Hand-over after the visit to the national health insurer's aids office

The office is preparing a tender for complete above-knee prosthetic legs with a microprocessor-controlled knee, from socket to foot. They go to amputees who walk outdoors, use stairs and fall too often on legs with a plain knee. The knee need not drive the leg, but must resist as the wearer's step requires. The contract is for 3,000 legs a year.

What they ask:
- Wearer up to 125 kg; strength and life to ISO 10328 for that weight.
- The knee bends 125 degrees and can resist 100 N m anywhere from straight to 90 degrees, for stairs and sitting down. Long descents must not make it give way.
- Wearers kneel on it. Seated, they want to turn the lower leg aside with one hand, to cross legs or change shoes. It must lock again by itself and then hold a twist of 30 N m.
- 40 hours on a charge, recharged overnight. On a low battery or a fault the knee must become stiff, not loose.
- Use from -20 to 60 °C.
- At most 95 mm wide at the knee, to pass under trousers, and at most 3 kg complete.

What it must fit:
- Each socket is made for its wearer. It is joined by the usual four-hole pattern, M6 on a 36 mm square.
- The clinics align legs with standard four-sided pyramid couplings, 7 degrees each way, and stock 34 mm tube.
- Charging and the fitter's laptop both use USB-C.
- The first size is a right leg: foot 230 mm long, shoe heel 10 mm, knee axis 390 mm above the floor. Other leg lengths should need few new parts.

The clinics service the legs themselves. They want covers that come off by hand and a battery that they can change without taking the knee apart.

## Design

**What the leg has to bear**

A wearer of 125 kg puts 1,226 N on the leg. With the load on the ball of the foot, 118 mm ahead of the ankle, that is 145 N m at the ankle. The knee must resist 100 N m from 0 to 90 degrees, and the turning lock 30 N m. The first of the knee's figures decides most of the leg.

I take one fixed knee axis. A four-bar knee would be stable by its geometry, but a controlled resistance gives that stability anyway, and each extra pivot would carry kilonewtons within 95 mm of width.

For the resistance I compare a rotary vane with a linear oil damper. At 160 bar a vane between radii of 11 and 20 mm must be 45 mm wide to give 100 N m. It fits, but has long straight edges and corners to seal, and fills the hub. A piston seals with O-rings, and its cylinder hangs in the shin, where there is room. The hub then stays free for the battery. I choose the piston.

**A crank that still works when the wearer sits down**

The rod's pin sits on a 29 mm crank, and the cylinder swings on trunnions 176 mm below the knee. With the pin level with the axis, the crank would reach dead centre at 90 degrees, just where the wearer lowers himself into a chair. So I raise the pin by 24 degrees. The lever is 24.6 mm straight, 29 mm at 30 degrees and 13.8 mm at 90. 100 N m at 90 degrees then needs 7.2 kN, or 160 bar on a 24 mm bore.

I cannot raise it further. The rod's eye clears the housing of the turning lock above it by 3.4 mm, and by only 0.2 mm when the fitter tilts that back its full 7 degrees.

A relief valve opens at 165 bar and passes its full flow at 180 bar, which is 8.1 kN in the rod. I size the load path for that:
- knee bushes, two of 22 x 10 mm: 19 MPa;
- eye bush, 8 x 10 mm: 102 MPa;
- trunnion bushes, 5.6 mm engaged on 8 mm: 91 MPa;
- barrel, 3.6 mm wall at a radius of 12: 18 x 12 / 3.6 = 60 MPa mean hoop stress. The 1.8 mm web to the oil's return channel is weaker: I estimate 135 MPa, to be tested, against a yield of 240 for 6061-T6.

At 125 degrees the crank lands on a hardened 10 mm cross pin, so the folded thigh does not press on the piston. Straight, the knee head's nose rests on a nitrile pad.

**Two valves, each with one job**

Flexion drives oil past one rotary spool, extension past the other, and check valves sort the flow. The processor can thus hold the knee under load and still cushion the end of the swing. Each spool is 7 mm across and covers a 4 mm port. A cross hole puts the same pressure behind the spool, so that the side loads cancel and a 12 mm gear motor can turn it.

The motor gives 0.05 N m rated and 0.12 peak. I estimate a need of 0.06 at 100 bar and 0.11 at 180, to be tested. Both exceed the rating, and the second nearly reaches the peak, so the motor's heating must be worked out, or a stronger one found. A quarter turn takes 0.1 s at idle speed. The gearing holds the spool without current.

The entering rod displaces 78.5 mm² x 42.7 mm = 3.35 ml. Between -20 and 60 °C the 27 ml of oil change by about 0.75 ml each way. A sprung 16 mm piston in the cylinder's stem takes up both: 16.7 and 3.7 mm, within its 22.5 mm down and 4 mm up.

**Battery, board and leads**

The knee axle is a hardened tube, 22 mm outside and 19 inside, and an 18500 cell of 2 Ah lies in it. A pack in the calf would stand in the way of the socket when the knee is bent. The board sits inside the frame's front wall, and its USB-C socket is reached through the fork of the knee head's nose. The processor reads the knee angle from a magnet on the hub, the ankle moment from strain gauges in the tube and the oil temperature from a thermistor. The motor leads cross to the frame beside the trunnions, where the cylinder moves least.

**Turning the shin aside**

Above the knee a steel turntable runs between a bronze washer and a threaded ring. A sprung button's lug stands in its notch; pressed in 3 mm, the lug runs free in a race. At 30 N m the lug carries 2.1 kN.

**Making 3,000 a year**

The frame has thin curved walls round the damper, so it is investment cast in A356, 2.5 mm thick and 4 mm lower down, with seats and threads machined. Pyramids, adapters and the turning lock's housing and turntable are investment cast in 42CrMo4 at 34 HRC, since set screws press on small faces. The cylinder body is forged in 6061, for a sound wall under pressure. The knee head is sawn from an extruded 7075 section. The guards are moulded in ASA with their parting in the leg's middle plane, the ankle cuffs in TPU, round a thin blade that leaves the slit behind.

The socket is made for its wearer. Polypropylene sheet is drawn over the limb model, and an 8 mm 7075 plate, cut to the same limb's outline, spreads the four M6 screws over its floor. The foot is a 7075 spring with polyurethane foam poured round it.

**Assembly and service**

The damper is built, evacuated and filled on its own. The frame gets its trunnion inserts, board, clamps and tube, then the damper from above, held by two trunnion pins from outside. Knee head, axle and clevis bolt follow, then the cell, foot, rotator and socket. The guards push into rubber sleeves and should come off by hand. With the outer guard off, the cell slides out of the axle's end.

**Check against the brief**

- Resistance of 100 N m to 90 degrees: not yet shown. The relief valve opens at 103 N m there, so its setting may be at most 3 per cent low. Its maker must guarantee that, or it must be set higher and the load path sized anew. Beyond 90 the resistance fades, and dead centre lies at 114 degrees.
- 125 degrees: met on the stop pin with the couplings upright. With the turning lock tilted back its full 7 degrees, missed: its housing touches the cylinder's top edge about half a degree early, and the socket, which moves back with it, meets the frame's rear edge sooner still. The socket must be tilted back at the coupling above the lock instead, where it clears the cylinder by about 1 mm, and frame, guards and closure strip must be cut back until the pin stops the knee first; how far, and whether the frame stays strong enough, is to be worked out. Kneeling strength: to be tested.
- Turning aside: met, as the pressed lug's corners run at 13.6 mm in a race of 13.8 mm radius. Self-locking: a spring pushes the lug back with about 9 N at first and 5 N at the end; whether it always catches the notch, and whether one hand can press and turn together, is to be tried. Holding 30 N m: met by calculation for the lock, with about 390 MPa on the lug's flank in 34 HRC steel, which yields at about 900; the grip of the tube's clamps is to be tested.
- ISO 10328 at 125 kg: to be tested. The weak places are the socket's floor and the frame's trunnion threads. With the pins' 10 mm threads straight in the casting I estimate 165 MPa against a yield of about 185, and twelve per cent is too little. So each pin screws into a steel insert with a 16 mm thread outside, and its head is 22 mm wide, to bear on the frame above and below the insert: 165 x 10 / 16 = 103 MPa. How the casting stands this in fatigue is to be tested.
- Long descents: to be tested. The damper may take 40 to 50 W. From 70 °C the board beeps and stiffens the knee; at 80 °C it keeps the flexion valve shut until the oil cools.
- 40 hours: 2 Ah / 40 mA = 50 h without the spring-shut valve. With 10 mA more on average a new cell would last just 40 h, so the valve must take well under that, to leave something for cold and age; the average current, and the cell in the cold, are to be tested. Overnight charge: about 7 h at 0.3 A, met.
- Stiff on a fault: missed. A low cell and the sensor faults that the board detects do stiffen the knee, but if the supply breaks or a motor fails in mid-swing, the open valve stays open. That is a real gap. A solenoid valve that a spring shuts must stand in line with the flexion valve, fed only while the knee must bend and the motor obeys; its room and current are to be worked out.
- -20 to 60 °C: not certain for the oil volume. In the cold the sprung piston needs 3.7 of its 4 mm, on an estimated expansion; this must be worked out from the oil's data, or the piston set lower at filling. With the oil at 80 °C and the knee fully bent, the sprung piston needs 16.7 + 5.6 = 22.3 mm, so I allow it 22.5. Its spring, 47 mm long as fitted and with 12 coils of 1.6 mm wire, leaves it 47 - 19.2 = 27.8 mm; this and the rest are to be tested.
- Width: 85 mm of 95, met.
- Mass: missed. The budget was 2,975 g, and I estimate about 3.45 kg. The cast frame and steel couplings are the cause; a carbon frame and titanium couplings are the way back. Titanium would save 680 x (1 - 4.43 / 7.85) = 296 g, and carbon in the frame's present volume 450 x (1 - 1.55 / 2.7) = 192 g, which leaves about 2.96 kg. The oil, 27 x 0.86 = 23 g, and the spring-shut valve come on top, so that valve may weigh only about 15 g. How carbon can hold the seats and threads, and how titanium wears in the turning lock, is to be worked out.
- Socket holes (M6 on 36 mm), pyramids, 34 mm tube (in 34.1 mm bores) and USB-C: met. Tilt of 7 degrees each way: to be tried above the knee, where only 0.2 mm remain at the rod's eye if the lock itself is tilted back.
- Foot length (about 231 mm for 230), heel (10 mm) and knee height (390 mm): met. Without a shoe, a 10 mm rubber pad goes under the heel. Loose, it would slip away, so a rubber strap, 14 mm wide and glued into slots in the pad, runs over the instep. A longer leg needs a longer tube and cuff. A shorter one can lose less than 8.5 mm, the gap between the tube's two clamps, because the strain gauges sit there and need free tube (their 14 mm foil already reaches under both clamps and must be shortened); how much is to be tested. Whether the rest is enough, the office must say.
- Covers: the guards hold only by 4 mm pegs in 3.5 mm holes in rubber; the pull that frees them is to be measured. As closed rings the ankle cuffs would come off only with the foot, so they are slit behind, and a T-shaped tongue in the slit hooks each one shut; whether it stays hooked in use is to be tried. Battery: to be tried. The cell slides out, but its plug on the board must be reached from behind, under the knee's hub.

Two more points stay open. The foot's pyramid bolts are buried in foam, so a worn pyramid means a new foot, unless the foam gets holes for the key; I must ask the office which the clinics want. The frame is open behind, so I claim no protection against water. Rain can then fell the wearer. So the board is lacquered, its plugs are packed with silicone grease, its USB-C socket is of a sealed kind, and motors and cell are closed with silicone where their leads leave. Whether this keeps rain out is to be tested; until then the leg must be kept dry.

**Why this knee may not be worn yet**

The model that follows has neither the spring-shut valve, nor the cutting back for 125 degrees, nor the lighter frame and couplings. All three hold up release, and so do the shorter gauge foil and the sums and tests still open.

design.py (build123d, millimetres) builds the pieces and their assembly, and ends with product, the parts list, where each made piece names the folder of its shop programs. Its other words: bodies: what moves as one, the first standing still; joins: how the copies of a body hold; joints: a tree, each at 0 in the pose drawn; after: joints that move first; holds_by: the pair that keeps a setting, or hand, or load; flexible: thin and springy; stops: copies that meet at the end of a range; loops: pins that close a linkage; springs: their two ends; order: each copy with the way it comes from, and how far; show: about six seconds of the product at work; along: threaded on before the wire is fixed; carries: the load of its use; yearly: how many are made in a year; spec: the ratings, loads, sizes and flows of such a product; drives: what moves each axis; harnesses: wires and cables with their ends, holds and runs, cut to length. Part 1 of 3:

FILE: design.py
import math
from bisect import bisect
from functools import cache
from itertools import accumulate

from build123d import *

# A right leg: toes toward -x, inner side toward -y. Knee pieces are built about the knee axis.
KNEE_Z = 390
FLEXION = 125
UNIT_BOTTOM, TUBE_STOP = -247, -214
TRUNNION_Z = -176
THIGH_X = 3  # axis of pyramid and rotator
X, Y, Z = Vector(1, 0, 0), Vector(0, 1, 0), Vector(0, 0, 1)
SIDES = (-1, 1)
RELIEF = 1.2  # width of the groove at the end of a turned thread
LEAD_SLOPE = math.tan(math.radians(30))  # of the cones that lead an O-ring into its bore
PIN_GRIP = 0.03  # a pressed pin's hole is reamed so much under its size
M5_SINK, M6_SINK = 11.2, 13.44

# Skins. A row is (z, front x, rear x, half width, fullness: 2 an ellipse, 4 nearly square), and the rear half's fullness if that differs.
SOCKET_Z, SOCKET_WALL = 68, 6.5
SOCKET_ROWS = ((SOCKET_Z, -25, 43.5, 34, 3.2, 2.3), (72, -30, 48.5, 37.5, 2.9, 2.1), (79, -37, 54.5, 42, 2.6, 1.9), (90, -45, 60, 46, 2.3, 1.75), (111, -54, 67.5, 53, 2.2, 1.75),
               (140, -60, 75.5, 60, 2.1, 1.9), (177, -65, 82, 66, 2.1, 2), (250, -72, 89, 73, 2.1, 2.1), (320, -77, 94, 79, 2.2, 2.2))
SOCKET_BRIM = ((-100, 268), (-60, 274), (0, 298), (55, 312), (100, 314))  # y, z: low at the groin
SOCKET_VALVE, SOCKET_VALVE_D, SOCKET_VALVE_DIP = (7, 112), 16, 15  # suction valve: x, z; square to the wall

FRAME_WALL, FRAME_LOW_WALL, FRAME_THINS = 2.5, 4, -130  # the wall is thicker round window and trunnions
FRAME_ROWS = ((-211, -23, 23, 23, 2), (-200, -24.5, 24, 24, 2), (-178, -26, 27, 25, 2.2), (-160, -27, 34, 26.5, 2.4), (-137, -28, 41, 28.5, 2.6),
              (-98, -31, 51, 31.5, 2.7), (-63, -35, 48, 34, 3), (-40, -39, 46, 35.5, 3.3), (-20, -43, 46.5, 36, 3.5), (6, -46, 47, 36.5, 3.6), (23, -47, 47, 36.7, 3.6))
FRAME_ROOM_ROWS = tuple((z, front + wall, rear - wall, half - wall, n) for z, front, rear, half, n in FRAME_ROWS for wall in [FRAME_LOW_WALL if z < FRAME_THINS else FRAME_WALL])
FRAME_TOP, EAR_TOP, FRAME_INNER_X, FRAME_INNER_Y = 3, 19, -34, 28.5  # front wall, ears and the flats inside them
FRAME_EDGE = ((-60, FRAME_TOP), (-22, FRAME_TOP, 6), (-16, EAR_TOP, 14), (20, EAR_TOP, 17), (20, -10, 30), (15, -45, 20), (23, -68, 20), (33, -95, 20), (54, -125, 6), (60, -125))  # x, z, radius
EAR_Y, EAR_SEAT, EAR_FRONT, EAR_CORNER = 29.1, 17, -23, 6.2  # the ears' milled inner faces, and how far these reach below and ahead of the axis
NECK_D, NECK_CAST_D, NECK_BLEND, NECK_BORE, NECK_TOP, NECK_BOTTOM, SLIT = 44, 45.8, 3, 38, -211, -244, 3
TRUNNION_IN, TRUNNION_OUT = 16, 24.5  # the frame's wall at the trunnions
WINDOW_SIDE, WINDOW_TIP = ((14, -142, 9), (14, -181, 25)), (0, -211, 6.2)  # y, z, radius: reaches the motors and their leads from behind, and tapers into the slit
WINDOW_EDGE = (*WINDOW_SIDE, WINDOW_TIP, *((-y, z, r) for y, z, r in reversed(WINDOW_SIDE)))
KEEPER_Z, NECK_BORE_END = -208, -203  # set screw of the inner clamp, and the end of its seat
LEAD_WAY_Y, LEAD_WAY_W, LEAD_HOLE_Z, LEAD_HOLE = 33.6, 5, -37, 9  # the battery's lead lies in a groove under the outer guard
CLIP_Z, CLIP_YS, CLIP_EYE, CLIP_BORE, TAPE_ZS = -156, (-10.5, 0, 10.5), 2, 2.3, (-117, -78)  # the leads' holds on the front wall

GUARD_WALL, GUARD_SEAM_Y, GUARD_DRAFT = 2.5, 0.1, 3
GUARD_ROWS = ((-238, -32, 40.5, 34, 2.1, 2.3), (-211, -32, 42, 34, 2.1, 2.3), (-184, -33, 46, 34, 2.1, 2.4), (-153, -35, 52, 35, 2.2, 3), (-127, -37, 57, 36.5, 2.3, 4.2),
              (-106, -40, 58, 38, 2.5, 5), (-75, -46, 57, 39.5, 2.8, 5), (-40, -54, 52, 40.5, 3.4, 4), (-18, -57, 48, 41, 3.5, 3.5), (5, -58.5, 46, 41, 3.5, 3.4),
              (25, -55.5, 43, 40, 3.5, 3.4), (40, -47, 38, 34.5, 3.5, 3.4))
# The guard's side as seen along y: runs of (x, z), each a curve, clockwise from the top of the knee cap. The calf is open behind, where the socket comes down between the two sides.
GUARD_EDGE = (((-64, 37), (-51, 35.5), (-40, 31), (-25, 28), (-10, 26), (8, 22.5), (18, 14), (21, 1), (17, -14), (13.5, -30), (17, -47), (27, -65), (40, -80),
               (48, -92), (51.5, -103), (54, -116), (57, -127), (64, -135)),
              ((64, -135), (64, -232)), ((64, -232), (36, -232)), ((36, -232), (34, -208), (37, -179), (42.5, -153), (43.5, -140)),
              ((43.5, -140), (30, -122), (14, -103), (-1, -81), (-14, -60), (-25, -40), (-32.5, -18), (-35.2, -1)),
              ((-35.2, -1), (-37, 1.5), (-43, 1.5), (-45, -1)), ((-45, -1), (-45, -28)), ((-45, -28), (-47.5, -35.5), (-53, -39.5), (-64, -40)), ((-64, -40), (-64, 37)))
GUARD_PANEL = (((-2, -40), (12, -60), (27, -81), (38, -98)), ((38, -98), (37, -108), (29, -113)),
               ((29, -113), (15, -96), (0, -74), (-12, -52)), ((-12, -52), (-10, -43), (-2, -40)))
PANEL_RISE = 1
CALF_GAP = ((28, -90), (28, -127.5, 12), (0, -129), (-28, -127.5, 12), (-28, -90))  # y, z, radius: the opening as seen from behind
BOSS_Y, BOSS_R, BOSS_NOSE_X, BOSS_NOSE_R, BOSS_RINGS = 42.6, 16, -21, 5.5, (4, 9)
CAP_RIB_X, CAP_RIB_Z, CAP_RIB_T = -46.2, -2, 1.6  # a rib in the knee cap passes a kneeling wearer's weight to the frame
GUARD_PEGS = ((-29.5, -4.5), (-14.5, -50), (9, -77), (24, -104))  # x, z: in the frame
SPINE_PEGS = ((47, -140), (40.5, -180))  # in the closure strip
PEG_D, PEG_GRIP, GROMMET_D, GROMMET_L, STRIP_T = 4, 3.5, 6, 3, 6  # the pegs are pushed into rubber
STRIP_EDGE = ((45, -128), (52.5, -128), (48.8, -153), (43, -184), (39, -209), (24.5, -209), (26, -188), (26.5, -176), (35, -152), (42, -143))

CUFF_Z, CUFF_SEAM, CUFF_TOP, CUFF_WALL, CUFF_LAP = 80, 122, 178, 3, 6  # from the floor
LOWER_CUFF_ROWS = ((80, -39, 48, 32, 2), (98, -34, 42, 31.3, 2), (112, -31.8, 38.8, 30.9, 2), (122, -31.5, 38, 30.6, 2))
UPPER_CUFF_ROWS = ((122, -30.7, 36.4, 29.8, 2), (150, -32.5, 36.9, 31.3, 2), (178, -34.8, 37.4, 33, 2))
CUFF_RIBS, CUFF_GRIP, CUFF_KEY_D = (70, 180, 290), 0.3, 7  # the ribs grip the outer clamp
CUFF_SLIT = 0.6

HEEL_RISE = 10
# The foot's contours from sole to ankle: height at the toe end, height at the heel, and points (x, y) from the toe along the inner side.
FOOT_CONTOURS = (
    (-2.5, 8.5, ((-140, -15), (-130, -29), (-100, -31), (-65, -20), (-25, -10), (15, -15), (38, -13), (46, 0), (38, 14), (15, 19), (-25, 22), (-65, 27), (-100, 27), (-124, 16), (-137, 0))),
    (4, 16, ((-160, -21), (-145, -36), (-102, -42), (-62, -35), (-22, -28), (20, -28), (47, -21), (59, 0), (47, 22), (20, 29), (-22, 32.5), (-62, 37), (-102, 37), (-134, 25), (-153, 2))),
    (13, 30, ((-165, -22), (-148, -38), (-102, -45), (-60, -41), (-20, -36.5), (22, -34), (53, -25), (66, 0), (53, 25), (22, 34), (-20, 37), (-60, 40.5), (-102, 40), (-137, 28), (-157, 3))),
    (23.5, 43, ((-152, -18), (-137, -33), (-97, -40), (-57, -38), (-18, -35.5), (22, -33), (51, -24), (63, 0), (51, 24), (22, 33), (-18, 35), (-57, 35), (-94, 31), (-124, 20), (-144, 1))),
    (35, 53, ((-115, -10), (-104, -24), (-78, -31), (-46, -34), (-13, -34.5), (22, -32), (49, -22), (59, 0), (49, 22), (22, 32), (-13, 33.5), (-46, 29), (-75, 22), (-96, 13), (-110, 2))),
    (47.5, 63, ((-80, -5), (-73, -17), (-56, -26), (-32, -31), (-6, -33.5), (23, -31.3), (46, -21), (56, 0), (46, 21), (23, 31.3), (-6, 33), (-32, 28), (-53, 20), (-68, 11), (-77, 3))),
    (64, 72, ((-56, -3), (-51, -14), (-39, -23), (-21, -29.5), (0, -33), (24, -30.3), (44, -20), (53, 0), (44, 20), (24, 30.3), (0, 32.7), (-21, 28.5), (-37, 21), (-48, 12), (-54, 5))),
    (80, 80, ((-40, -2), (-37, -12), (-29, -21.5), (-14, -29.5), (4, -32.3), (25, -29.2), (42.5, -19), (51, 0), (42.5, 19), (25, 29.2), (4, 32.3), (-14, 29.3), (-28, 22), (-35, 14.5), (-39, 7))))
SOLE = ((-180, 0), (-85, 0, 80), (-5, HEEL_RISE, 80), (80, HEEL_RISE))  # x, z, radius
TOE_GAP_X, TOE_GAP_Y = -123, -13
TOE_CREASES = ((-131, 3, 32.5), (-125, 14.5, 29.5), (-116, 25, 25.5))  # x, y, z of their roots
HEEL_PAD_X, HEEL_PAD_Y, HEEL_PAD_L, HEEL_PAD_W = 19, 6, 75, 96
HEEL_PAD_EDGE = [(x, s * HEEL_PAD_W / 2, r) for s in SIDES for x, r in ((HEEL_PAD_L, 46), (0, 3))[::s]]  # x, y, radius
HEEL_STRAP_AT, HEEL_STRAP_SLOPE, HEEL_STRAP_W, HEEL_STRAP_T, HEEL_STRAP_ROOT = (33, 5), 35, 14, 2.5, 3  # x and z of a point on its middle line; the root is its lowest height in the pad
# Foot spring: a post with a toe leaf, and a heel spur that stands on 25 mm of foam
SPRING_TOP, SPRING_W, FOOT_WELL, FOOT_BOLT_L = 76, 46, 42, 30
SPRING_EDGE = ((-18, SPRING_TOP), (18, SPRING_TOP), (16, 45, 11), (44, 39, 1.5), (44, 35, 1.5), (2, 36, 30), (-70, 8.6, 60), (-118, 7, 1), (-118, 10.4, 1), (-72, 16.4, 60), (-16, 42.5, 14))

# Prosthetic pyramid and its receiver, heights from the face that the pyramid stands on
PYRAMID_H, PYRAMID_D, PYRAMID_NECK_Z, PYRAMID_NECK, PYRAMID_SLOPE, PYRAMID_CORNER_D = 17, 36, 7, 13.4, 14, 21
PYRAMID_RIM, DOME_R, PYRAMID_FLOOR, PYRAMID_ROOT, PYRAMID_PILOT, PYRAMID_STUB, PYRAMID_GRIP = 3.3, 28, 6.5, 3.1, 10, 2, 5
PYRAMID_BOLTS = [(x, y) for x in (-9.5, 9.5) for y in (-9.5, 9.5)]  # four M5 from below, which also set its faces square to the leg
DOME_Z = PYRAMID_RIM - math.sqrt(DOME_R ** 2 - PYRAMID_D ** 2 / 4)
RECEIVER_Z, RECEIVER_POCKET, RECEIVER_CORNER, RECEIVER_ROOF = 3.4, 27.6, 7, 20  # room for 7 degrees each way
SET_SCREW_Z, SET_SCREW_L = 13, 14  # four M8
TUBE_D, TUBE_WALL, TUBE_BORE = 34, 2, 34.1  # prosthetic tube, 34 +-0.05
ADAPTER_TOP, ADAPTER_D, ADAPTER_SLEEVE, ADAPTER_STOP = 58.5, 42, 37.6, RECEIVER_ROOF  # tube adapter
ADAPTER_COLLAR, ADAPTER_BOLT_X, ADAPTER_LUG_H, ADAPTER_SLIT_Z, LUG_Y = 41, 23.5, 12, 30, 6

# Rotator, heights from the knee head's top
ROTATOR_D, ROTATOR_FOOT_D, ROTATOR_STEP, ROTATOR_TOP, ROTATOR_EDGE = 48, 42, 13.5, 32, 2
BEZEL_Y, BEZEL_W, BEZEL_TOP = -25.5, 27, 28.5
BUTTON_Z, BUTTON_W, BUTTON_H, BUTTON_GAP, BUTTON_FACE, BUTTON_BACK, BUTTON_TRAVEL = 21, 20, 8, 2, -28.5, -25.3, 3
ROTATOR_ROOF, CUP_FLOOR, CUP_D, THRUST_IN, THRUST_T, FLANGE_T, ROTATOR_PLAY = 18.3, 24.1, 39.6, 33.6, 0.5, 2.8, 0.1
TURNTABLE_Z, TURNTABLE_D, UPPER_PYRAMID = CUP_FLOOR + THRUST_T, 34, 31
RING_Z, RING_THREAD, RING_PITCH, RING_KEY_R = TURNTABLE_Z + FLANGE_T + ROTATOR_PLAY, 42, 0.75, 18.7  # the ring that holds the turntable down
TONGUE_W, TONGUE_Z, TONGUE_END, CHANNEL_END, BUTTON_SPRING_Z, BUTTON_SPRING_POCKET = 8, 19.3, 1, 7, 21.7, 8  # the button's tongue and its channel
CHANNEL_W, CHANNEL_FLOOR, CHANNEL_CORNER = TONGUE_W + 0.08, TONGUE_Z - 0.1, 2.6
LOCK_IN, LOCK_OUT, LOCK_TOP, LOCK_RACE, RACE_TOP, LOCK_WINDOW = -12, -16, 26.5, 27.6, 26.7, 11.6  # its lug, which stands in a notch of the turntable

# Socket adapter, heights from the face that its pyramid stands on
PLATE_SIDE, PLATE_CORNER, PLATE_UNDER, PLATE_TOP, WAIST_D, WAIST_ROOT_D, FLUTE_D = 51, 7.5, 12.5, 18.5, 38, 46, 14.4
SOCKET_HOLES = [(x, y) for x in (-18, 18) for y in (-18, 18)]  # four-hole socket plate: M6 on a 36 mm square
ANCHOR_PLAY, ANCHOR_BORE, ANCHOR_T, SLEEVE_D, DISTAL_PAD_X, DISTAL_PAD_D, DISTAL_PAD_T = 0.2, 26, 8, 9, 7, 66, 10

# Knee head and axle
HEAD_TOP, HEAD_Y, HEAD_FRONT, HEAD_REAR, HUB_R, HUB_Y, HUB_END_D = 18.5, 23.5, -21, 20.5, 17, 28, 30
NOSE_FRONT, NOSE_TOP, NOSE_UNDER, NOSE_Y, NOSE_GAP = -44, 32, 4, 17, 15  # the gap takes the set screw's key
NOSE_EDGE = ((0, NOSE_UNDER), (NOSE_FRONT, NOSE_UNDER, 1), (NOSE_FRONT, 20, 20), (-38, NOSE_TOP, 6), (-25, NOSE_TOP, 3), (-22, HEAD_TOP, 3), (0, HEAD_TOP))
PLUG_WAY_END, PLUG_WAY_CORNER = -24.3, 3.2  # the nose is forked, and swings clear of the charging plug
CRANK, CRANK_ANGLE = 29, 24  # the rod's pin stands as high as the rotator's tilt allows, above the middle of the cheeks, so that the rod keeps a lever as the wearer sits down
CHEEK_ANGLE, CHEEK_R, FORK_IN, FORK_OUT, FORK_X, CLEVIS_HEAD, PIN_D = 12, 10, 5.2, 12, 18.4, 10.5, 8
CLEVIS_THREAD, CLEVIS_PITCH, CLEVIS_THREAD_END = 9, 0.75, FORK_OUT - FORK_IN - 0.1  # the thread lies under the head, and the full shank in the far cheek
ROD_PIN = (CRANK * math.cos(math.radians(CRANK_ANGLE)), CRANK * math.sin(math.radians(CRANK_ANGLE)))
STOP_D, STOP_L, STOP_R = 10, 70, 22.6  # the cross pin that the crank meets at full flexion
STOP_ANGLE = CHEEK_ANGLE - math.degrees(math.acos((CRANK ** 2 + STOP_R ** 2 - (CHEEK_R + STOP_D / 2) ** 2) / (2 * CRANK * STOP_R)))
STOP_PIN = (STOP_R * math.cos(math.radians(STOP_ANGLE - FLEXION)), STOP_R * math.sin(math.radians(STOP_ANGLE - FLEXION)))
PAD_X, PAD_L, PAD_W, PAD_T, PAD_CORNER, PAD_PLAY = -39, 8, 46, 2, 3.2, 0.15  # the extension stop
HEAD_SCREW_L = 12
HEAD_BOLT_SEAT, FOOT_BOLT_SEAT = (HEAD_SCREW_L - PYRAMID_GRIP + 0.15, M5_SINK + 0.3), (FOOT_BOLT_L - PYRAMID_GRIP, 9)  # depth and diameter under a pyramid
AXLE_D, AXLE_BORE, AXLE_START, AXLE_SCREW_Y, AXLE_DIMPLE, KNEE_BUSH, KNEE_BUSH_L = 22, 19, -36, -32.7, 0.5, 25, 10  # the battery lies in the axle
AXLE_SCREW_ANGLE, AXLE_SPOT_R, AXLE_SPOT_D = -35, 21.5, 5  # the screw enters by a spot face from behind and below, clear of the ear's crown, which bears the damper's push
CELL_D, CELL_L, BUNG_T = 18.6, 53, 3  # an 18500 cell with its protection
MAGNET_D, MAGNET_T, SENSOR_GAP, SENSOR_SIZE = 34, 4, 1, (8, 4, 5)  # the knee's angle sensor

PIN_TO_PIN = math.hypot(ROD_PIN[0], ROD_PIN[1] - TRUNNION_Z)
LEAN = math.degrees(math.atan2(ROD_PIN[0], ROD_PIN[1] - TRUNNION_Z))
BODY_ROWS = ((30, -14, 26.5, 17.5, 2.1, 3), (60, -16, 26.5, 19, 2.1, 3), (77, -16, 26.5, 16.6, 2.2, 2.2), (100, -16, 26, 16.4, 2.2, 1.9), (116, -16, 22, 16.2, 2.1, 1.9), (132, -16, 16, 16, 2, 2))
BODY_UNDER, FORGE_DRAFT, STEM_D, STEM_END, STEM_BLEND, BOSS_D, BOSS_HALF = 32.5, 3, 20, -22, 2, 15, 15.3
SWELL_D, SWELL_HALF, SWELL_RUN = 22, 10, 5  # the stem is thicker round the trunnions
BORE, BORE_FLOOR, BARREL_TOP = 24, 54, 128
RELIEF_BAR, RATED_BAR = 165, 180  # the relief valve opens, and passes its full flow; up to 90 degrees the knee bears 100 N m with it shut
GUIDE_D, GUIDE_NECK, GUIDE_CROWN, GUIDE_TOP, GUIDE_KEY_R = 31, 16, 130.5, 133, 11
GUIDE_BOTTOM, GUIDE_NOSE, GUIDE_SEAT, GUIDE_RING, GUIDE_THREAD, GUIDE_THREAD_L, GUIDE_CORE_L = 111, 19, 25, 117, 27, 7, 8.6
GLAND, GLAND_D, BACKUP_T, WIPER, WIPER_D = (122.6, 126.6), 13.2, 1.2, (129.2, 131.2), 12.6  # grooves of the rod's seal and wiper
PISTON_Z, PISTON_H, PISTON_NOSE, PISTON_RING, ROD_D, ROD_THREAD, ROD_STUDS = 97.5, 12, 4, 7.8, 10, 6, (11, 7.2)
EYE_R, EYE_W, EYE_NECK, EYE_TAP = 7.5, 10, 13, 8.8
ROD_L = PIN_TO_PIN - EYE_NECK - PISTON_Z - PISTON_H
# Flexion drives oil from under the piston past the flexion valve (-y) into the gallery, and on by a check valve and the riser to above the piston.
# Extension drives it down the riser, past the extension valve (+y) into the gallery, and back by the check valve in the bore's floor
VALVE_X, VALVE_Y, VALVE_Z, GALLERY_Z, PORT_Z, PORT_D = 16, 8, 34, 43.5, 56.5, 4
RISER_X, RISER_TOP, RISER_PORT, RISER_PORT_X, RISER_PORT_D, CHECK_D, CHECK_L, CHECK_WAY = 16.8, 114, (111.5, 114.5), 10.3, 12, 6, 8, 4.8
RISER_D = 6.01  # eases the press fits that lie between the valves' bores
RELIEF_VALVE_X, RELIEF_VALVE_L, RELIEF_VALVE_WAY = -7.8, 12, 4  # in the bore's floor; it lets oil from under the piston into the accumulator
FLOOR_SEATS = [(x, length - 0.25) for x, length in ((0, CHECK_L), (RELIEF_VALVE_X, RELIEF_VALVE_L))]  # x, depth: pressed in flush, each valve stands on the drill's cone
EXPANDER_L, EXPANDER_SEAT, FILL_X = 4.5, 4.5, BODY_ROWS[0][2]  # pull expanders shut the drillings, this far from the valves' axes
DRILLINGS = ((Vector(VALVE_X, -VALVE_Y, PORT_Z), X, 10), (Vector(VALVE_X, VALVE_Y, PORT_Z), Y, VALVE_Y - 0.5), (Vector(VALVE_X, VALVE_Y, GALLERY_Z), Y, 2 * VALVE_Y))  # crossing, way out, run beyond
SPOOL_D, SPOOL_WAIST, SPOOL_ENDS, SPOOL_RING, SPOOL_LAND, SPOOL_LOBES, SPOOL_KEY = 7, 4, (3.5, 29.5), 6.1, 7.7, (18, 27), 2.5  # heights from the valve's mouth
SPOOL_FLUTE, SPOOL_WEB, SPOOL_BALANCE, TANG_ROOT = 4, 3, 1.5, 1  # two flutes part its lobes, and a cross hole joins them
VALVE_THREAD, VALVE_PITCH, VALVE_THREAD_L, VALVE_CORE_L, VALVE_DEPTH = 8, 0.5, 3.6, 4.5, 31
VALVE_PORTS, VALVE_TURN = (180, 270), 90  # where the ports lie; a lobe covers its port to 20 degrees off it, and clears it at 90
# Shut, the spool's tang meets a pin, where the encoder finds its zero
ZERO_PIN_D, ZERO_PIN_L, ZERO_PIN_SPOT = 2, 8, 7
ZERO_PIN_TIP = Vector((ZERO_PIN_D - SPOOL_FLUTE) / 2, SPOOL_WEB / 2, SPOOL_LOBES[1] + ZERO_PIN_D / 2 + 0.3)
ZERO_PINS = [(Vector(VALVE_X, s * VALVE_Y, VALVE_Z) + ZERO_PIN_TIP.rotate(Axis.Z, port), Y.rotate(Axis.Z, port)) for s, port in zip(SIDES, VALVE_PORTS)]  # tip, way out
MOTOR_D, MOTOR_L, MOTOR_NOSE = 12, 32, 3
PROBE_END, PROBE_D, PROBE_L, PROBE_HOLE = (9.8, 13.6, 32), 3, 10, 3.1  # the oil's thermistor, in a blind hole of the valve block
# The accumulator in the stem takes up the rod's 3.3 ml and the oil's expansion at 1.6 to 4.7 bar, which also helps the knee to extend
STORE_D, STORE_TOP, STORE_OIL, STORE_PISTON_L, STORE_RING, STORE_CLIP, STORE_GROOVE, STORE_TRAVEL = 16, 39.5, 4, 7, 3.5, -18.5, 16.8, 22.5
STORE_PISTON = STORE_TOP - STORE_OIL - STORE_PISTON_L
TRUNNION_D, TRUNNION_THREAD, TRUNNION_HEAD, TRUNNION_L, TRUNNION_BUSH_L = 8, 10, 22, 14.8, 6
TRUNNION_INSERT_D, TRUNNION_INSERT_SUNK = 16, 0.1  # it lies a little under the seat, so that the pin's head bears on the frame
TRUNNION_INSERT_L = TRUNNION_OUT - TRUNNION_IN - TRUNNION_INSERT_SUNK
TRUNNION_SHOULDER = TRUNNION_OUT - BOSS_HALF - 0.1  # the pins, not the cast wall, locate the cylinder

# Control board on the frame's front wall, and the strain gauges in the tube
BOARD_W, BOARD_TOP, BOARD_BOTTOM, BOARD_T, BOARD_GAP, BOARD_CORNER = 40, 1, -46, 1.6, 2, 2
BOARD_SCREWS = [(s * 17, z) for z in (-2.5, -22) for s in SIDES]  # y, z
BOARD_PLUGS = {"J1": (16.2, -31), "J2": (-5.6, -42.6), "J3": (13.4, -42.6), "J4": (3.4, -42.6), "J5": (-14.1, -42.6), "J6": (0, -2.7)}
GAUGE_Z, GAUGE_L, GAUGE_T, GAUGE_BLOCK = 133, 14, 0.3, 3

# Tube clamp
OUTER_CLAMP_D, OUTER_CLAMP_H, CLAMP_BOLT_X, CLAMP_BOLTS_Z, CLAMP_LUG_Y, INNER_CLAMP_TOP, INNER_CLAMP_BORE = 49, 30, 26.5, (-221, -237), -10, -204, 29.6
CLAMP_TIP, CLAMP_TIP_R = (31, 7), 4  # x, y: the corner of the outer clamp's lug

# Coil springs: wire, outer diameter, active coils, free length, fitted length
SPRINGS = {"accumulator": (1.6, 15, 10, 58.5, STORE_PISTON - STORE_CLIP),
           "button": (0.4, 2.8, 15, 18, CHANNEL_END - TONGUE_END + BUTTON_SPRING_POCKET)}


def polar(r, angle):
    return r * math.cos(math.radians(angle)), r * math.sin(math.radians(angle))


def xz(point, y=0):
    return Vector(point[0], y, point[1])


def side_plane(y):
    """Sketches lie in x and z at that y; the normal is -y."""
    return Plane.XZ.offset(-y)


def outline(points, plane=Plane.XZ, radius=0):
    """A polygon; a third number at a corner, or else radius, rounds it."""
    with BuildSketch(plane) as sketch:
        with BuildLine():
            Polyline(*[p[:2] for p in points], close=True)
        make_face()
        for p in points:
            if r := (p[2] if len(p) > 2 else radius):
                fillet(sketch.vertices().sort_by_distance((*p[:2], 0))[0], r)
    return sketch.sketch


def mirrored(half):
    """A plan that is symmetric in y, from the points of one side."""
    return [*half, *[(p[0], -p[1], *p[2:]) for p in reversed(half)]]


def rod(start, along, d, length, mode=Mode.ADD):
    with Locations(Plane(start, z_dir=along)):
        Cylinder(d / 2, length, align=(Align.CENTER, Align.CENTER, Align.MIN), mode=mode)


def taper(start, along, d0, d1, length, mode=Mode.ADD):
    with Locations(Plane(start, z_dir=along)):
        Cone(d0 / 2, d1 / 2, length, align=(Align.CENTER, Align.CENTER, Align.MIN), mode=mode)


def hole(mouth, along, d, depth, sink=0):
    """sink: the diameter of a 90 degree countersink or lead-in."""
    rod(mouth, along, d, depth, Mode.SUBTRACT)
    if sink:
        taper(mouth, along, sink, d, (sink - d) / 2, Mode.SUBTRACT)


def drilled(mouth, along, d, depth):
    """A hole that ends in the drill's point."""
    hole(mouth, along, d, depth)
    taper(Vector(mouth) + along * depth, along, d, 0, 0.3 * d, Mode.SUBTRACT)


def key_socket(mouth, along, af, depth):
    with BuildSketch(Plane(mouth, z_dir=along)) as hexagon:
        RegularPolygon(af / 2, 6, major_radius=False)
    extrude(hexagon.sketch, depth, mode=Mode.SUBTRACT)


def block(x0, x1, y0, y1, z0, z1, mode=Mode.ADD):
    with Locations(((x0 + x1) / 2, (y0 + y1) / 2, (z0 + z1) / 2)):
        Box(abs(x1 - x0), abs(y1 - y0), abs(z1 - z0), mode=mode)


def spaced(fine, shares):
    """The points at these shares of a polyline's length."""
    run = [0, *accumulate((b - a).length for a, b in zip(fine, fine[1:]))]
    spots = [(bisect(run, s := run[-1] * share) - 1, s) for share in shares]
    return [fine[i] + (fine[i + 1] - fine[i]) * ((s - run[i]) / (run[i + 1] - run[i])) for i, s in spots]


def rounded_square(angle, fullness):
    """Sine and cosine of the angle, drawn out to a curve of that fullness (front, rear)."""
    c, s = polar(1, angle)
    n = fullness[-1 if s > 0 else 0]
    return [v / (abs(s) ** n + abs(c) ** n) ** (1 / n) for v in (s, c)]


def closed_curve(fine, count=24):
    return Wire([Edge.make_spline(spaced(fine, [(k + 0.5) / count for k in range(count)]), periodic=True, parameters=list(range(count + 1)))])


def oval(row, inset=0):
    z, front, rear, half, *fullness = row
    return closed_curve([Vector((front + rear) / 2 + s * ((rear - front) / 2 - inset), c * (half - inset), z) for k in range(721) for s, c in [rounded_square(k / 2, fullness)]])


def half_oval(row, inset, count=22):
    """The half toward -y, which leans in from the middle plane by the guard's draft and reaches a little past it."""
    z, front, rear, half, *fullness = row
    past, lean = 2 + inset / 2, math.tan(math.radians(GUARD_DRAFT))
    fine = [Vector((front + rear) / 2 + s * ((rear - front) / 2 - inset + y * lean), y, z)
            for k in range(361) for s, c in [rounded_square(90 + k / 2, fullness)] for y in [past + c * (half - inset + past)]]
    points = [fine[0], *spaced(fine, [k / count for k in range(1, count)]), fine[-1]]
    return Wire([Edge.make_spline(points, parameters=list(range(count + 1))), Edge.make_line(fine[-1], fine[0])])


def row_at(rows, z):
    """The row at height z, on curves that pass through the given rows without overshoot."""
    rates = [[(v - u) / (b[0] - a[0]) for u, v in zip(a, b)] for a, b in zip(rows, rows[1:])]
    slopes = [rates[0], *([2 * p * q / (p + q) if p * q > 0 else 0 for p, q in zip(a, b)] for a, b in zip(rates, rates[1:])), rates[-1]]
    k = min(max(bisect([r[0] for r in rows], z) - 1, 0), len(rows) - 2)
    h = rows[k + 1][0] - rows[k][0]
    t = (z - rows[k][0]) / h
    return [(1 + 2 * t) * (1 - t) ** 2 * a + t * (1 - t) ** 2 * h * p + t * t * (3 - 2 * t) * b + t * t * (t - 1) * h * q
            for a, b, p, q in zip(rows[k], rows[k + 1], slopes[k], slopes[k + 1])]


def levels(z0, z1, step):
    count = max(round((z1 - z0) / step), 4)
    return [z0 + (z1 - z0) * k / count for k in range(count + 1)]


@cache
def skin(rows, inset=0, bottom=None, top=None, step=14, section=oval):
    """A smooth upright solid through rows; inset gives the room inside a wall."""
    return Solid.make_loft([section(row_at(rows, z), inset) for z in levels(rows[0][0] if bottom is None else bottom, rows[-1][0] if top is None else top, step)])


def guard_skin(inset=0, bottom=None, top=None):
    return skin(GUARD_ROWS, inset, bottom, top, 12, half_oval)


def side_prism(runs, draft=1.5, y0=1, y1=-46):
    """What lies within a curved side outline; it is true to size at y = -24 and narrows outward by draft."""
    corners = [Vector(*p) for run in runs for p in run[:-1]]
    wires = []
    for y in (y0, y1):
        moved = {}
        for a, p, b in zip(corners[-1:] + corners, corners, corners[1:] + corners[:1]):
            n0, n1 = Z.cross(p - a).normalized(), Z.cross(b - p).normalized()
            moved[p.X, p.Y] = xz(tuple(p + (n0 + n1) / (1 + n0.dot(n1)) * (y + 24) * math.tan(math.radians(draft))), y)
        wires.append(Wire([Edge.make_spline([moved[p] for p in run]) for run in runs]))
    return Solid.make_loft(wires, ruled=True)


def keyhole(y, inset):
    """The outline of the boss over the knee axis."""
    with BuildSketch(side_plane(y)) as sketch:
        Circle(BOSS_R - inset)
        with Locations((BOSS_NOSE_X / 2, 0)):
            SlotCenterToCenter(-BOSS_NOSE_X, 2 * (BOSS_NOSE_R - inset))
        fillet(sketch.vertices().filter_by_position(Axis.X, BOSS_NOSE_X + 1, -1), 6 + inset)
    return sketch.sketch


def cuff_oval(row, z, inset):
    with BuildSketch(Plane.XY.offset(z)) as sketch:
        with Locations(((row[1] + row[2]) / 2, 0)):
            Ellipse((row[2] - row[1]) / 2 - inset, row[3] - inset)
    return sketch.sketch


def turned(points):
    """Revolves a half section of (radius, z) about z."""
    revolve(outline(points), Axis.Z)


def groove(r, floor, z, width):
    """The points of an O-ring groove about z, for a section that runs upward."""
    return (r, z - width / 2), (floor, z - width / 2), (floor, z + width / 2), (r, z + width / 2)


def tapped(mouth, along, d, length, core, depth):
    hole(mouth, along, d, length)
    hole(mouth, along, core, depth)


def lead_in(mouth, along, wide, d):
    taper(mouth, along, wide, d, (wide - d) / 2 / LEAD_SLOPE, Mode.SUBTRACT)


def pyramid_seat(centre, depth, head_d, countersunk=False):
    """The pilot's hole, and the four bolt holes with the seats of their heads at that depth."""
    hole(centre, -Z, PYRAMID_PILOT, PYRAMID_STUB + 0.5)
    for x, y in PYRAMID_BOLTS:
        seat = Vector(centre) + (x, y, -depth)
        hole(seat, Z, 5.3, depth, head_d * countersunk)
        hole(seat, -Z, head_d, 35)


def set_screw_ways():
    """Tip and outward direction of a receiver's four set screws, each square to a face of the pyramid."""
    r = PYRAMID_NECK / 2 + (SET_SCREW_Z - PYRAMID_NECK_Z) * math.tan(math.radians(PYRAMID_SLOPE))
    out, down = polar(1, -PYRAMID_SLOPE)
    return [(way * r + Z * SET_SCREW_Z, way * out + Z * down) for way in (X, Y, -X, -Y)]


def receiver_pocket(roof):
    with BuildPart() as pocket:
        with BuildSketch(Plane.XY.offset(roof)):
            RectangleRounded(RECEIVER_POCKET, RECEIVER_POCKET, RECEIVER_CORNER)
        extrude(amount=-60)
    return pocket.part


def receiver(roof):
    """Cuts the seat, pocket and four M8 threads that take a prosthetic pyramid."""
    with Locations((0, 0, DOME_Z)):
        Sphere(DOME_R, mode=Mode.SUBTRACT)
    add(receiver_pocket(roof), mode=Mode.SUBTRACT)
    for tip, way in set_screw_ways():
        hole(tip, way, 8, 20)


def collar(d, bolt_x, z):
    """The plan of a clamp: a ring's outside with the lug for its bolts."""
    with BuildSketch(Plane.XY.offset(z)) as plan:
        Circle(d / 2)
        with Locations((bolt_x / 2, (CLAMP_LUG_Y + LUG_Y) / 2)):
            RectangleRounded(bolt_x + 9, LUG_Y - CLAMP_LUG_Y, 1)
        fillet([v for v in plan.vertices() if v.X > 0 and abs(math.hypot(v.X, v.Y) - d / 2) < 0.01], 5.2)
    return plan.sketch


# ---------------------------------------------------------------- socket, frame, guard, cuff and foot

def valve_seat():
    """Where the suction valve lies on the socket, and its outward direction."""
    out = Vector(0, *polar(1, -SOCKET_VALVE_DIP))
    return xz(SOCKET_VALVE, skin_y(SOCKET_ROWS, SOCKET_VALVE)) + out * 0.3, out


def reach(row, angle):
    """How far a row's oval reaches in a direction."""
    _, front, rear, half, *fullness = row
    c, s = polar(1, angle)
    m = 1 / (1 - 1 / fullness[-1 if c > 0 else 0])
    return c * (front + rear) / 2 + (abs(c * (rear - front) / 2) ** m + abs(s * half) ** m) ** (1 / m)


def limb_section(z, play=0, step=3):
    """The section that lies one wall, and the play, inside the socket's skin."""
    near = [(row_at(SOCKET_ROWS, z + up), inset) for angle in range(-88, 90, 2) for inset, up in [polar(SOCKET_WALL, angle)]]
    tangents = [(*polar(1, angle), min(reach(row, angle) - inset for row, inset in near) - play) for k in range(360 // step + 2) for angle in [(k - 0.5) * step]]
    return closed_curve([Vector((h * v - k * s) / (c * v - s * u), (k * c - h * u) / (c * v - s * u), z) for (c, s, h), (u, v, k) in zip(tangents, tangents[1:])], 36)


@cache
def limb_model():
    return Solid.make_loft([limb_section(z) for z in levels(SOCKET_Z + SOCKET_WALL, SOCKET_ROWS[-1][0] + 10, 4)])


def make_socket():
    seat, out = valve_seat()
    with BuildPart() as socket:
        add(skin(SOCKET_ROWS, step=4))
        fillet(socket.faces().sort_by(Axis.Z)[0].edges(), SOCKET_WALL)
        add(limb_model(), mode=Mode.SUBTRACT)
        with BuildSketch(Plane.YZ):
            with BuildLine():
                Spline(*SOCKET_BRIM)
                Polyline(SOCKET_BRIM[-1], (100, 340), (-100, 340), SOCKET_BRIM[0])
            make_face()
        extrude(amount=120, both=True, mode=Mode.SUBTRACT)
        hole(seat, -out, SOCKET_VALVE_D, 12)
        for x, y in SOCKET_HOLES:
            hole((THIGH_X + x, y, SOCKET_Z), Z, SLEEVE_D + 0.2, SOCKET_WALL)
    return socket.part


def frame_outside():
    return skin(FRAME_ROWS, step=6)


@cache
def frame_room():
    """The inside of the frame as cast, with flats for the trunnions, the ears and the board."""
    top = FRAME_ROWS[-1][0]
    half = [(TRUNNION_IN, NECK_TOP), (TRUNNION_IN, TRUNNION_Z + 10), (FRAME_INNER_Y, TRUNNION_Z + 36), (FRAME_INNER_Y, top + 4)]
    with BuildPart() as room:
        extrude(outline([*half, *[(-y, z) for y, z in reversed(half)]], Plane.YZ.offset(FRAME_INNER_X)), 90, dir=X)
        add(skin(FRAME_ROOM_ROWS, 0, KEEPER_Z + 4, top + 2, 6), mode=Mode.INTERSECT)
    return room.part


def above_frame():
    with BuildPart() as above:
        extrude(outline([*FRAME_EDGE, (60, 45), (-60, 45)]), 60, both=True)
    return above.part


def pad_edge(grow=0):
    return mirrored([(s * (PAD_L / 2 + grow), -PAD_W / 2 - grow, PAD_CORNER + grow) for s in SIDES])


def axle_screw_seat():
    """The middle of the axle screw's spot face, and its outward direction."""
    out = xz(polar(1, AXLE_SCREW_ANGLE))
    return out * AXLE_SPOT_R + Y * AXLE_SCREW_Y, out


def make_frame():
    r = NECK_D / 2
    with BuildPart() as neck:
        turned([(0, NECK_BOTTOM), (r, NECK_BOTTOM), (r, NECK_TOP, NECK_BLEND), (r + 4, NECK_TOP), (r + 4, NECK_TOP + 1), (0, NECK_TOP + 1)])
        rod((0, 0, NECK_TOP), -Z, NECK_CAST_D, NECK_TOP - NECK_BOTTOM, Mode.INTERSECT)
    with BuildPart() as frame:
        add(frame_outside())
        add(frame_room(), mode=Mode.SUBTRACT)
        add(above_frame(), mode=Mode.SUBTRACT)
        add(neck.part)
        hole((0, 0, NECK_BOTTOM), Z, NECK_BORE, NECK_BORE_END - NECK_BOTTOM, NECK_BORE + 1)
        block(0, 30, -SLIT / 2, SLIT / 2, NECK_BOTTOM, TRUNNION_Z, Mode.SUBTRACT)
        extrude(outline(WINDOW_EDGE, Plane.YZ), 50, dir=X, mode=Mode.SUBTRACT)
        extrude(outline(mirrored([(EAR_FRONT, EAR_Y, EAR_CORNER), (40, EAR_Y)]), Plane.XY.offset(-EAR_SEAT)), 40, dir=Z, mode=Mode.SUBTRACT)
        extrude(outline(pad_edge(), Plane((PAD_X, 0, NOSE_UNDER - PAD_T))), PAD_T, mode=Mode.SUBTRACT)
        hole((0, -40, 0), Y, AXLE_D, 80)
        hole(xz(STOP_PIN, -40), Y, STOP_D - PIN_GRIP, 80)
        mouth, out = axle_screw_seat()
        hole(mouth, out, AXLE_SPOT_D, 5)
        hole(mouth, -out, 4, AXLE_SPOT_R)
        block(-LEAD_WAY_W / 2, LEAD_WAY_W / 2, LEAD_WAY_Y, 40, LEAD_HOLE_Z, 0, Mode.SUBTRACT)
        hole((0, 0, LEAD_HOLE_Z), Y, LEAD_HOLE + 0.1, 40)
        for s in SIDES:
            hole((0, s * TRUNNION_OUT, TRUNNION_Z), Y * s, TRUNNION_HEAD + 1, 5)
            hole((0, s * TRUNNION_OUT, TRUNNION_Z), Y * -s, TRUNNION_INSERT_D, TRUNNION_OUT - TRUNNION_IN)
            for peg in GUARD_PEGS:
                hole(xz(peg, s * 40), Y * -s, GROMMET_D + 0.1, 20)
        for y, z in BOARD_SCREWS:
            tapped((FRAME_INNER_X, y, z), -X, 2, 5, 1.6, 5.7)
        hole((0, 30, KEEPER_Z), -Y, 4.2, 15)
    return frame.part


@cache
def guard_outside():
    """The solid that the inner side's guard is the skin of."""
    with BuildPart() as panel:
        add(guard_skin(-PANEL_RISE, -130, -25))
        add(side_prism(GUARD_PANEL, 3, -15), mode=Mode.INTERSECT)
    with BuildPart() as outside:
        add(guard_skin())
        add(side_prism(GUARD_EDGE), mode=Mode.INTERSECT)
        add(panel.part)
        loft([keyhole(-BOSS_Y + 4, -1), keyhole(-BOSS_Y, 0.6)], ruled=True)
        for r in BOSS_RINGS:
            with Locations(side_plane(-BOSS_Y - 0.4)):
                Torus(r, 0.9, mode=Mode.SUBTRACT)
        block(-70, 70, -GUARD_SEAM_Y, 5, -250, 50, Mode.SUBTRACT)
    return outside.part


def skin_y(rows, point, inset=0):
    """How far a skin lies from the middle plane at a point (x, z)."""
    _, front, rear, half, n, *_ = row_at(rows, point[1])
    return (half - inset) * (1 - abs((point[0] - (front + rear) / 2) / ((rear - front) / 2 - inset)) ** n) ** (1 / n)


@cache
def guard_room():
    """The room inside that guard and the opening in its calf, less its pegs and its rib."""
    with BuildPart() as room:
        extrude(outline(CALF_GAP, Plane.YZ), 70, dir=X)
        add(guard_outside(), mode=Mode.INTERSECT)
        add(guard_skin(GUARD_WALL))
        loft([keyhole(-BOSS_Y + 8, 1), keyhole(-BOSS_Y + GUARD_WALL, 3)], ruled=True)
        for peg in GUARD_PEGS:
            taper(xz(peg, -skin_y(FRAME_ROWS, peg, FRAME_WALL)), -Y, PEG_D, PEG_D + 0.3, 15, Mode.SUBTRACT)
        for peg in SPINE_PEGS:
            taper(xz(peg, -0.6), -Y, PEG_D, PEG_D + 0.6, 32, Mode.SUBTRACT)
        ends = [outline([(CAP_RIB_X - draft, CAP_RIB_Z - t), (-62, CAP_RIB_Z - t), (-62, CAP_RIB_Z + t), (CAP_RIB_X - draft, CAP_RIB_Z + t)], side_plane(y))
                for y, draft, t in ((-0.6, 0.35, CAP_RIB_T / 2 - 0.1), (-36, 0, CAP_RIB_T / 2 + 0.25))]
        loft(ends, ruled=True, mode=Mode.SUBTRACT)
    return room.part


@cache
def make_inner_guard():
    with BuildPart() as guard:
        add(guard_outside())
        add(guard_room(), mode=Mode.SUBTRACT)
    return guard.part


def make_outer_guard():
    with BuildPart() as guard:
        add(make_inner_guard())
        mirror(about=Plane.XZ, mode=Mode.REPLACE)
    return guard.part


def make_closure_strip():
    """Fills the gap behind the frame; the pegs of both guards meet in it."""
    with BuildPart() as strip:
        extrude(outline(STRIP_EDGE, radius=1), STRIP_T / 2, both=True)
        for peg in SPINE_PEGS:
            hole(xz(peg, -STRIP_T), Y, PEG_GRIP, 2 * STRIP_T)
    return strip.part


def cuff_slit(bottom, top):
    """Opens a cuff behind; a T-shaped tongue in the slit hooks it shut."""
    middle, half = (bottom + top) / 2, CUFF_SLIT / 2
    path = [(0, bottom), *[(y, middle + z) for y, z in ((0, -4), (4, -4), (4, -8), (9, -8), (9, 8), (4, 8), (4, 4), (0, 4))], (0, top)]
    for a, b in zip(path, path[1:]):
        (y0, y1), (z0, z1) = map(sorted, zip(a, b))
        block(20, 60, y0 - half, y1 + half, z0 - half, z1 + half, Mode.SUBTRACT)


def lower_cuff_room():
    return skin(LOWER_CUFF_ROWS, CUFF_WALL, CUFF_Z - 1, CUFF_SEAM + 1, 7)


def make_lower_cuff():
    with BuildPart() as cuff:
        add(skin(LOWER_CUFF_ROWS, step=7))
        add(lower_cuff_room(), mode=Mode.SUBTRACT)
        cuff_slit(CUFF_Z - 1, CUFF_SEAM + 1)
    return cuff.part


@cache
def upper_cuff_outside():
    lap = LOWER_CUFF_ROWS[-1]
    with BuildPart() as outside:
        add(skin(UPPER_CUFF_ROWS))
        loft([cuff_oval(lap, CUFF_SEAM - CUFF_LAP, CUFF_WALL - CUFF_GRIP + 0.08), cuff_oval(lap, CUFF_SEAM, CUFF_WALL - CUFF_GRIP)], ruled=True)
    return outside.part

@cache
def upper_cuff_room():
    lap, grip = LOWER_CUFF_ROWS[-1], OUTER_CLAMP_D / 2 - CUFF_GRIP
    with BuildPart() as room:
        add(skin(UPPER_CUFF_ROWS, CUFF_WALL + 0.5, CUFF_SEAM + CUFF_WALL, CUFF_TOP + 1))
        loft([cuff_oval(lap, CUFF_SEAM - CUFF_LAP - 1, CUFF_WALL + 2.7), cuff_oval(lap, CUFF_SEAM + CUFF_WALL + 1, CUFF_WALL + 2.4)], ruled=True)
        for angle in CUFF_RIBS:
            ends = [outline([(r, -t), (40, -t), (40, t), (r, t)], Plane.XY.offset(z).rotated((0, 0, angle)))
                    for z, r, t in ((CUFF_SEAM - CUFF_LAP - 2, grip - 0.55, 1.5), (CUFF_TOP - 12, grip, 1))]
            loft(ends, ruled=True, mode=Mode.SUBTRACT)
    return room.part


def make_upper_cuff():
    with BuildPart() as cuff:
        add(upper_cuff_outside())
        add(upper_cuff_room(), mode=Mode.SUBTRACT)
        for z in CLAMP_BOLTS_Z:  # the key reaches the clamp's bolts from the outer side
            hole((CLAMP_BOLT_X, 0, KNEE_Z + z), Y, CUFF_KEY_D, 40)
        cuff_slit(CUFF_SEAM - CUFF_LAP - 2, CUFF_TOP + 1)
    return cuff.part


def toe_cleft(x, y, z, gap, height):
    """The section of the room between two round toes."""
    with BuildSketch(Plane.YZ.offset(x)) as sketch:
        with BuildLine():
            flanks = [ThreePointArc((y + s * (gap + 5), z - height), (y + s * gap, z), (y + s * (gap + 5), z + height)) for s in SIDES]
            Line(flanks[0] @ 0, flanks[1] @ 0)
            Line(flanks[0] @ 1, flanks[1] @ 1)
        make_face()
    return sketch.sketch


def foot_contour(height):
    """The contour that passes the heel at that height."""
    heel_z, toe_z, *numbers = row_at([(heel, toe, *sum(points, ())) for toe, heel, points in FOOT_CONTOURS], height)
    points = list(zip(numbers[::2], numbers[1::2]))
    toe, heel = points[0][0], max(points)[0]
    spots = [Vector(x, y, toe_z + (heel_z - toe_z) * (x - toe) / (heel - toe)) for x, y in points[10:] + points[:10]]
    return Wire([Edge.make_spline(spots, periodic=True, parameters=list(range(len(spots) + 1)))])


@cache
def foot_outside():
    heights = [contour[1] for contour in FOOT_CONTOURS]
    with BuildPart() as foot:
        add(Solid.make_loft([foot_contour(z) for z in sorted([*heights, *((a + b) / 2 for a, b in zip(heights, heights[1:]))])]))
        extrude(outline([*SOLE, (SOLE[-1][0], -10), (SOLE[0][0], -10)]), 60, both=True, mode=Mode.SUBTRACT)
        loft([toe_cleft(TOE_GAP_X, TOE_GAP_Y, 16, 0.6, 26), toe_cleft(-170, TOE_GAP_Y, 12, 1.8, 10)], ruled=True, mode=Mode.SUBTRACT)
        for x, y, root_z in TOE_CREASES:
            ends = [outline([(y, z, 0.8), (y + 9, z + 16), (y - 9, z + 16)], Plane.YZ.offset(at)) for at, z in ((x + 8, root_z), (x - 30, 8))]
            loft(ends, ruled=True, mode=Mode.SUBTRACT)
    return foot.part


def make_foot_shell():
    with BuildPart() as foot:
        add(foot_outside())
        taper((0, 0, SPRING_TOP), Z, FOOT_WELL, FOOT_WELL + 8, CUFF_Z - SPRING_TOP, Mode.SUBTRACT)
        add(foot_spring_blank(), mode=Mode.SUBTRACT)
    return foot.part


@cache
def foot_spring_blank():
    with BuildPart() as spring:
        extrude(outline(SPRING_EDGE), SPRING_W / 2, both=True)
    return spring.part


def make_foot_spring():
    with BuildPart() as spring:
        add(foot_spring_blank())
        pyramid_seat((0, 0, SPRING_TOP), *FOOT_BOLT_SEAT)
    return spring.part


def strap_way():
    """The direction in which the heel strap runs from the pad up to the instep."""
    return xz(polar(1, 180 - HEEL_STRAP_SLOPE))


def strap_edge(grow=0):
    """The strap's loop round the foot, in its own slanting plane and open toward the heel."""
    return mirrored([(grow - 40, 37.2 + grow), (80 + 0.34 * grow, 37.2 + grow, 25 + grow), (110 + grow, 14 + 0.49 * grow, 15 + grow)])


@cache
def make_heel_strap():
    plane = Plane(xz(HEEL_STRAP_AT), x_dir=strap_way(), z_dir=strap_way().cross(Y))
    with BuildPart() as strap:
        extrude(outline(strap_edge(HEEL_STRAP_T), plane), HEEL_STRAP_W / 2, both=True)
        extrude(outline(strap_edge(), plane), HEEL_STRAP_W, both=True, mode=Mode.SUBTRACT)
        block(-100, 100, -60, 60, HEEL_STRAP_ROOT, 100, Mode.INTERSECT)
        add(foot_outside(), mode=Mode.SUBTRACT)
    return strap.part


def make_heel_pad():
    """Its slots hold the ends of the strap."""
    with BuildPart() as pad:
        extrude(outline(HEEL_PAD_EDGE, Plane.XY), HEEL_RISE, dir=Z)
        add(Pos(-HEEL_PAD_X, -HEEL_PAD_Y, 0) * make_heel_strap(), mode=Mode.SUBTRACT)
    return pad.part


# ---------------------------------------------------------------- adapters, tube and rotator

def domed_post(base, d):
    """The dome and the round post of a pyramid that stands at that height."""
    post, floor, top = PYRAMID_CORNER_D / 2, base + PYRAMID_FLOOR, base + PYRAMID_H
    with BuildPart() as blank:
        rod((0, 0, base), Z, d, PYRAMID_FLOOR)
        with Locations((0, 0, base + DOME_Z)):
            Sphere(DOME_R, mode=Mode.INTERSECT)
        turned([(0, base + 1), (post + 2, base + 1), (post + 2, floor), (post, floor, 1.5), (post, top - 1), (post - 1, top), (0, top)])
    return blank.part


def pyramid_faces(base):
    r = PYRAMID_D / 2
    root, top = (PYRAMID_NECK / 2 + (z - PYRAMID_NECK_Z) * math.tan(math.radians(PYRAMID_SLOPE)) for z in (PYRAMID_FLOOR, PYRAMID_H))
    flank = [(root, base + PYRAMID_FLOOR, PYRAMID_ROOT), (top, base + PYRAMID_H), (r, base + PYRAMID_H), (r, base + PYRAMID_FLOOR)]
    for angle in range(0, 360, 90):
        extrude(outline(flank, Plane.XZ.rotated((0, 0, angle))), r, both=True, mode=Mode.SUBTRACT)


def make_pyramid():
    pilot = PYRAMID_PILOT / 2 - 0.02
    with BuildPart() as pyramid:
        add(domed_post(0, PYRAMID_D))
        turned([(0, -PYRAMID_STUB), (pilot - 0.4, -PYRAMID_STUB), (pilot, 0.4 - PYRAMID_STUB), (pilot, 1), (0, 1)])
        pyramid_faces(0)
        for bolt in PYRAMID_BOLTS:
            hole((*bolt, 0), Z, 5, PYRAMID_FLOOR + 2)
    return pyramid.part


def tube_adapter_outside():
    base, sleeve = ADAPTER_D / 2, ADAPTER_SLEEVE / 2
    with BuildPart() as outside:
        turned([(0, RECEIVER_Z), (base, RECEIVER_Z, 1), (base, ADAPTER_STOP - 2, 3), (sleeve, ADAPTER_STOP + 4, 3), (sleeve, ADAPTER_TOP - ADAPTER_LUG_H), (0, ADAPTER_TOP - ADAPTER_LUG_H)])
        extrude(collar(ADAPTER_COLLAR, ADAPTER_BOLT_X, ADAPTER_TOP), -ADAPTER_LUG_H)
    return outside.part


def pinch_bolt(x, z):
    hole((x, LUG_Y, z), Y, 9, 12)
    hole((x, LUG_Y, z), -Y, 5.5, LUG_Y)
    hole((x, 0, z), -Y, 5, 16)


def make_tube_adapter():
    with BuildPart() as adapter:
        add(tube_adapter_outside())
        receiver(ADAPTER_STOP)
        hole((0, 0, ADAPTER_TOP), -Z, TUBE_BORE, ADAPTER_TOP - ADAPTER_STOP, TUBE_BORE + 1)
        block(0, 30, -SLIT / 2, SLIT / 2, ADAPTER_SLIT_Z, ADAPTER_TOP, Mode.SUBTRACT)
        hole((0, 0, ADAPTER_SLIT_Z), X, SLIT + 1, 30)
        pinch_bolt(ADAPTER_BOLT_X, ADAPTER_TOP - ADAPTER_LUG_H / 2)
    return adapter.part


def make_tube():
    length = KNEE_Z + TUBE_STOP - SPRING_TOP - ADAPTER_STOP
    with BuildPart() as tube:
        rod((0, 0, 0), Z, TUBE_D, length)
        hole((0, 0, 0), Z, TUBE_D - 2 * TUBE_WALL, length)
    return tube.part


def button_outline(y, grow):
    with BuildSketch(side_plane(y)) as sketch:
        with Locations((0, BUTTON_Z)):
            RectangleRounded(BUTTON_W + 2 * grow, BUTTON_H + 2 * grow, 3 + grow)
    return sketch.sketch


def rotator_outside(stock=0):
    """A narrow foot for the set screws, and above it the drum with the button's bezel; stock: under the foot."""
    foot, r = ROTATOR_FOOT_D / 2, ROTATOR_D / 2
    with BuildPart() as outside:
        turned([(0, RECEIVER_Z - stock), (foot - 1.5 - stock, RECEIVER_Z - stock), (foot, RECEIVER_Z + 1.5), (foot, ROTATOR_STEP), (r, ROTATOR_STEP), (r, ROTATOR_TOP, ROTATOR_EDGE), (0, ROTATOR_TOP)])
        with BuildSketch(Plane.XY.offset(ROTATOR_STEP)) as plan:
            Circle(r)
            with Locations((0, BEZEL_Y / 2)):
                RectangleRounded(BEZEL_W, -BEZEL_Y, 1)
            fillet([v for v in plan.vertices() if v.Y < -1 and abs(math.hypot(v.X, v.Y) - r) < 0.01], 5.2)
        extrude(amount=BEZEL_TOP - ROTATOR_STEP)
    return outside.part


def button_room():
    """The recess round the button, and the window that its lug goes in by."""
    with BuildPart() as room:
        extrude(button_outline(BUTTON_BACK + BUTTON_TRAVEL, BUTTON_GAP), ROTATOR_D / 2)
        window = [(s * LOCK_WINDOW / 2, z) for s in SIDES for z in (CHANNEL_FLOOR, LOCK_TOP + 0.3)[::s]]
        extrude(outline(window, side_plane(LOCK_OUT), 1.6), 10, dir=-Y)
    return room.part


def make_rotator_body():
    w = CHANNEL_W / 2
    with BuildPart() as body:
        add(rotator_outside())
        receiver(ROTATOR_ROOF)
        hole((0, 0, CUP_FLOOR), Z, CUP_D, 10)
        hole((0, 0, RING_Z), Z, RING_THREAD, 10)
        add(button_room(), mode=Mode.SUBTRACT)
        channel = [(-w, LOCK_OUT), (w, LOCK_OUT), (w, CHANNEL_END, CHANNEL_CORNER), (-w, CHANNEL_END, CHANNEL_CORNER)]
        extrude(outline(channel, Plane.XY.offset(CHANNEL_FLOOR)), CUP_FLOOR - CHANNEL_FLOOR, mode=Mode.SUBTRACT)
    return body.part


def make_rotator_button():
    """Its lug stands in the turntable's notch; pressed in, the lug runs inside the turntable's race."""
    top = CUP_FLOOR - 0.1
    side = [(BUTTON_BACK, TONGUE_Z), (TONGUE_END, TONGUE_Z), (TONGUE_END, top), (LOCK_IN, top), (LOCK_IN, LOCK_TOP), (LOCK_OUT, LOCK_TOP), (LOCK_OUT, top), (BUTTON_BACK, top)]
    with BuildPart() as button:
        extrude(button_outline(BUTTON_BACK, 0), BUTTON_BACK - BUTTON_FACE)
        fillet(button.faces().sort_by(Axis.Y)[0].edges(), 1)
        extrude(outline(side, Plane.YZ), TONGUE_W / 2, both=True)
        hole((0, TONGUE_END, BUTTON_SPRING_Z), -Y, 3, BUTTON_SPRING_POCKET)
    return button.part
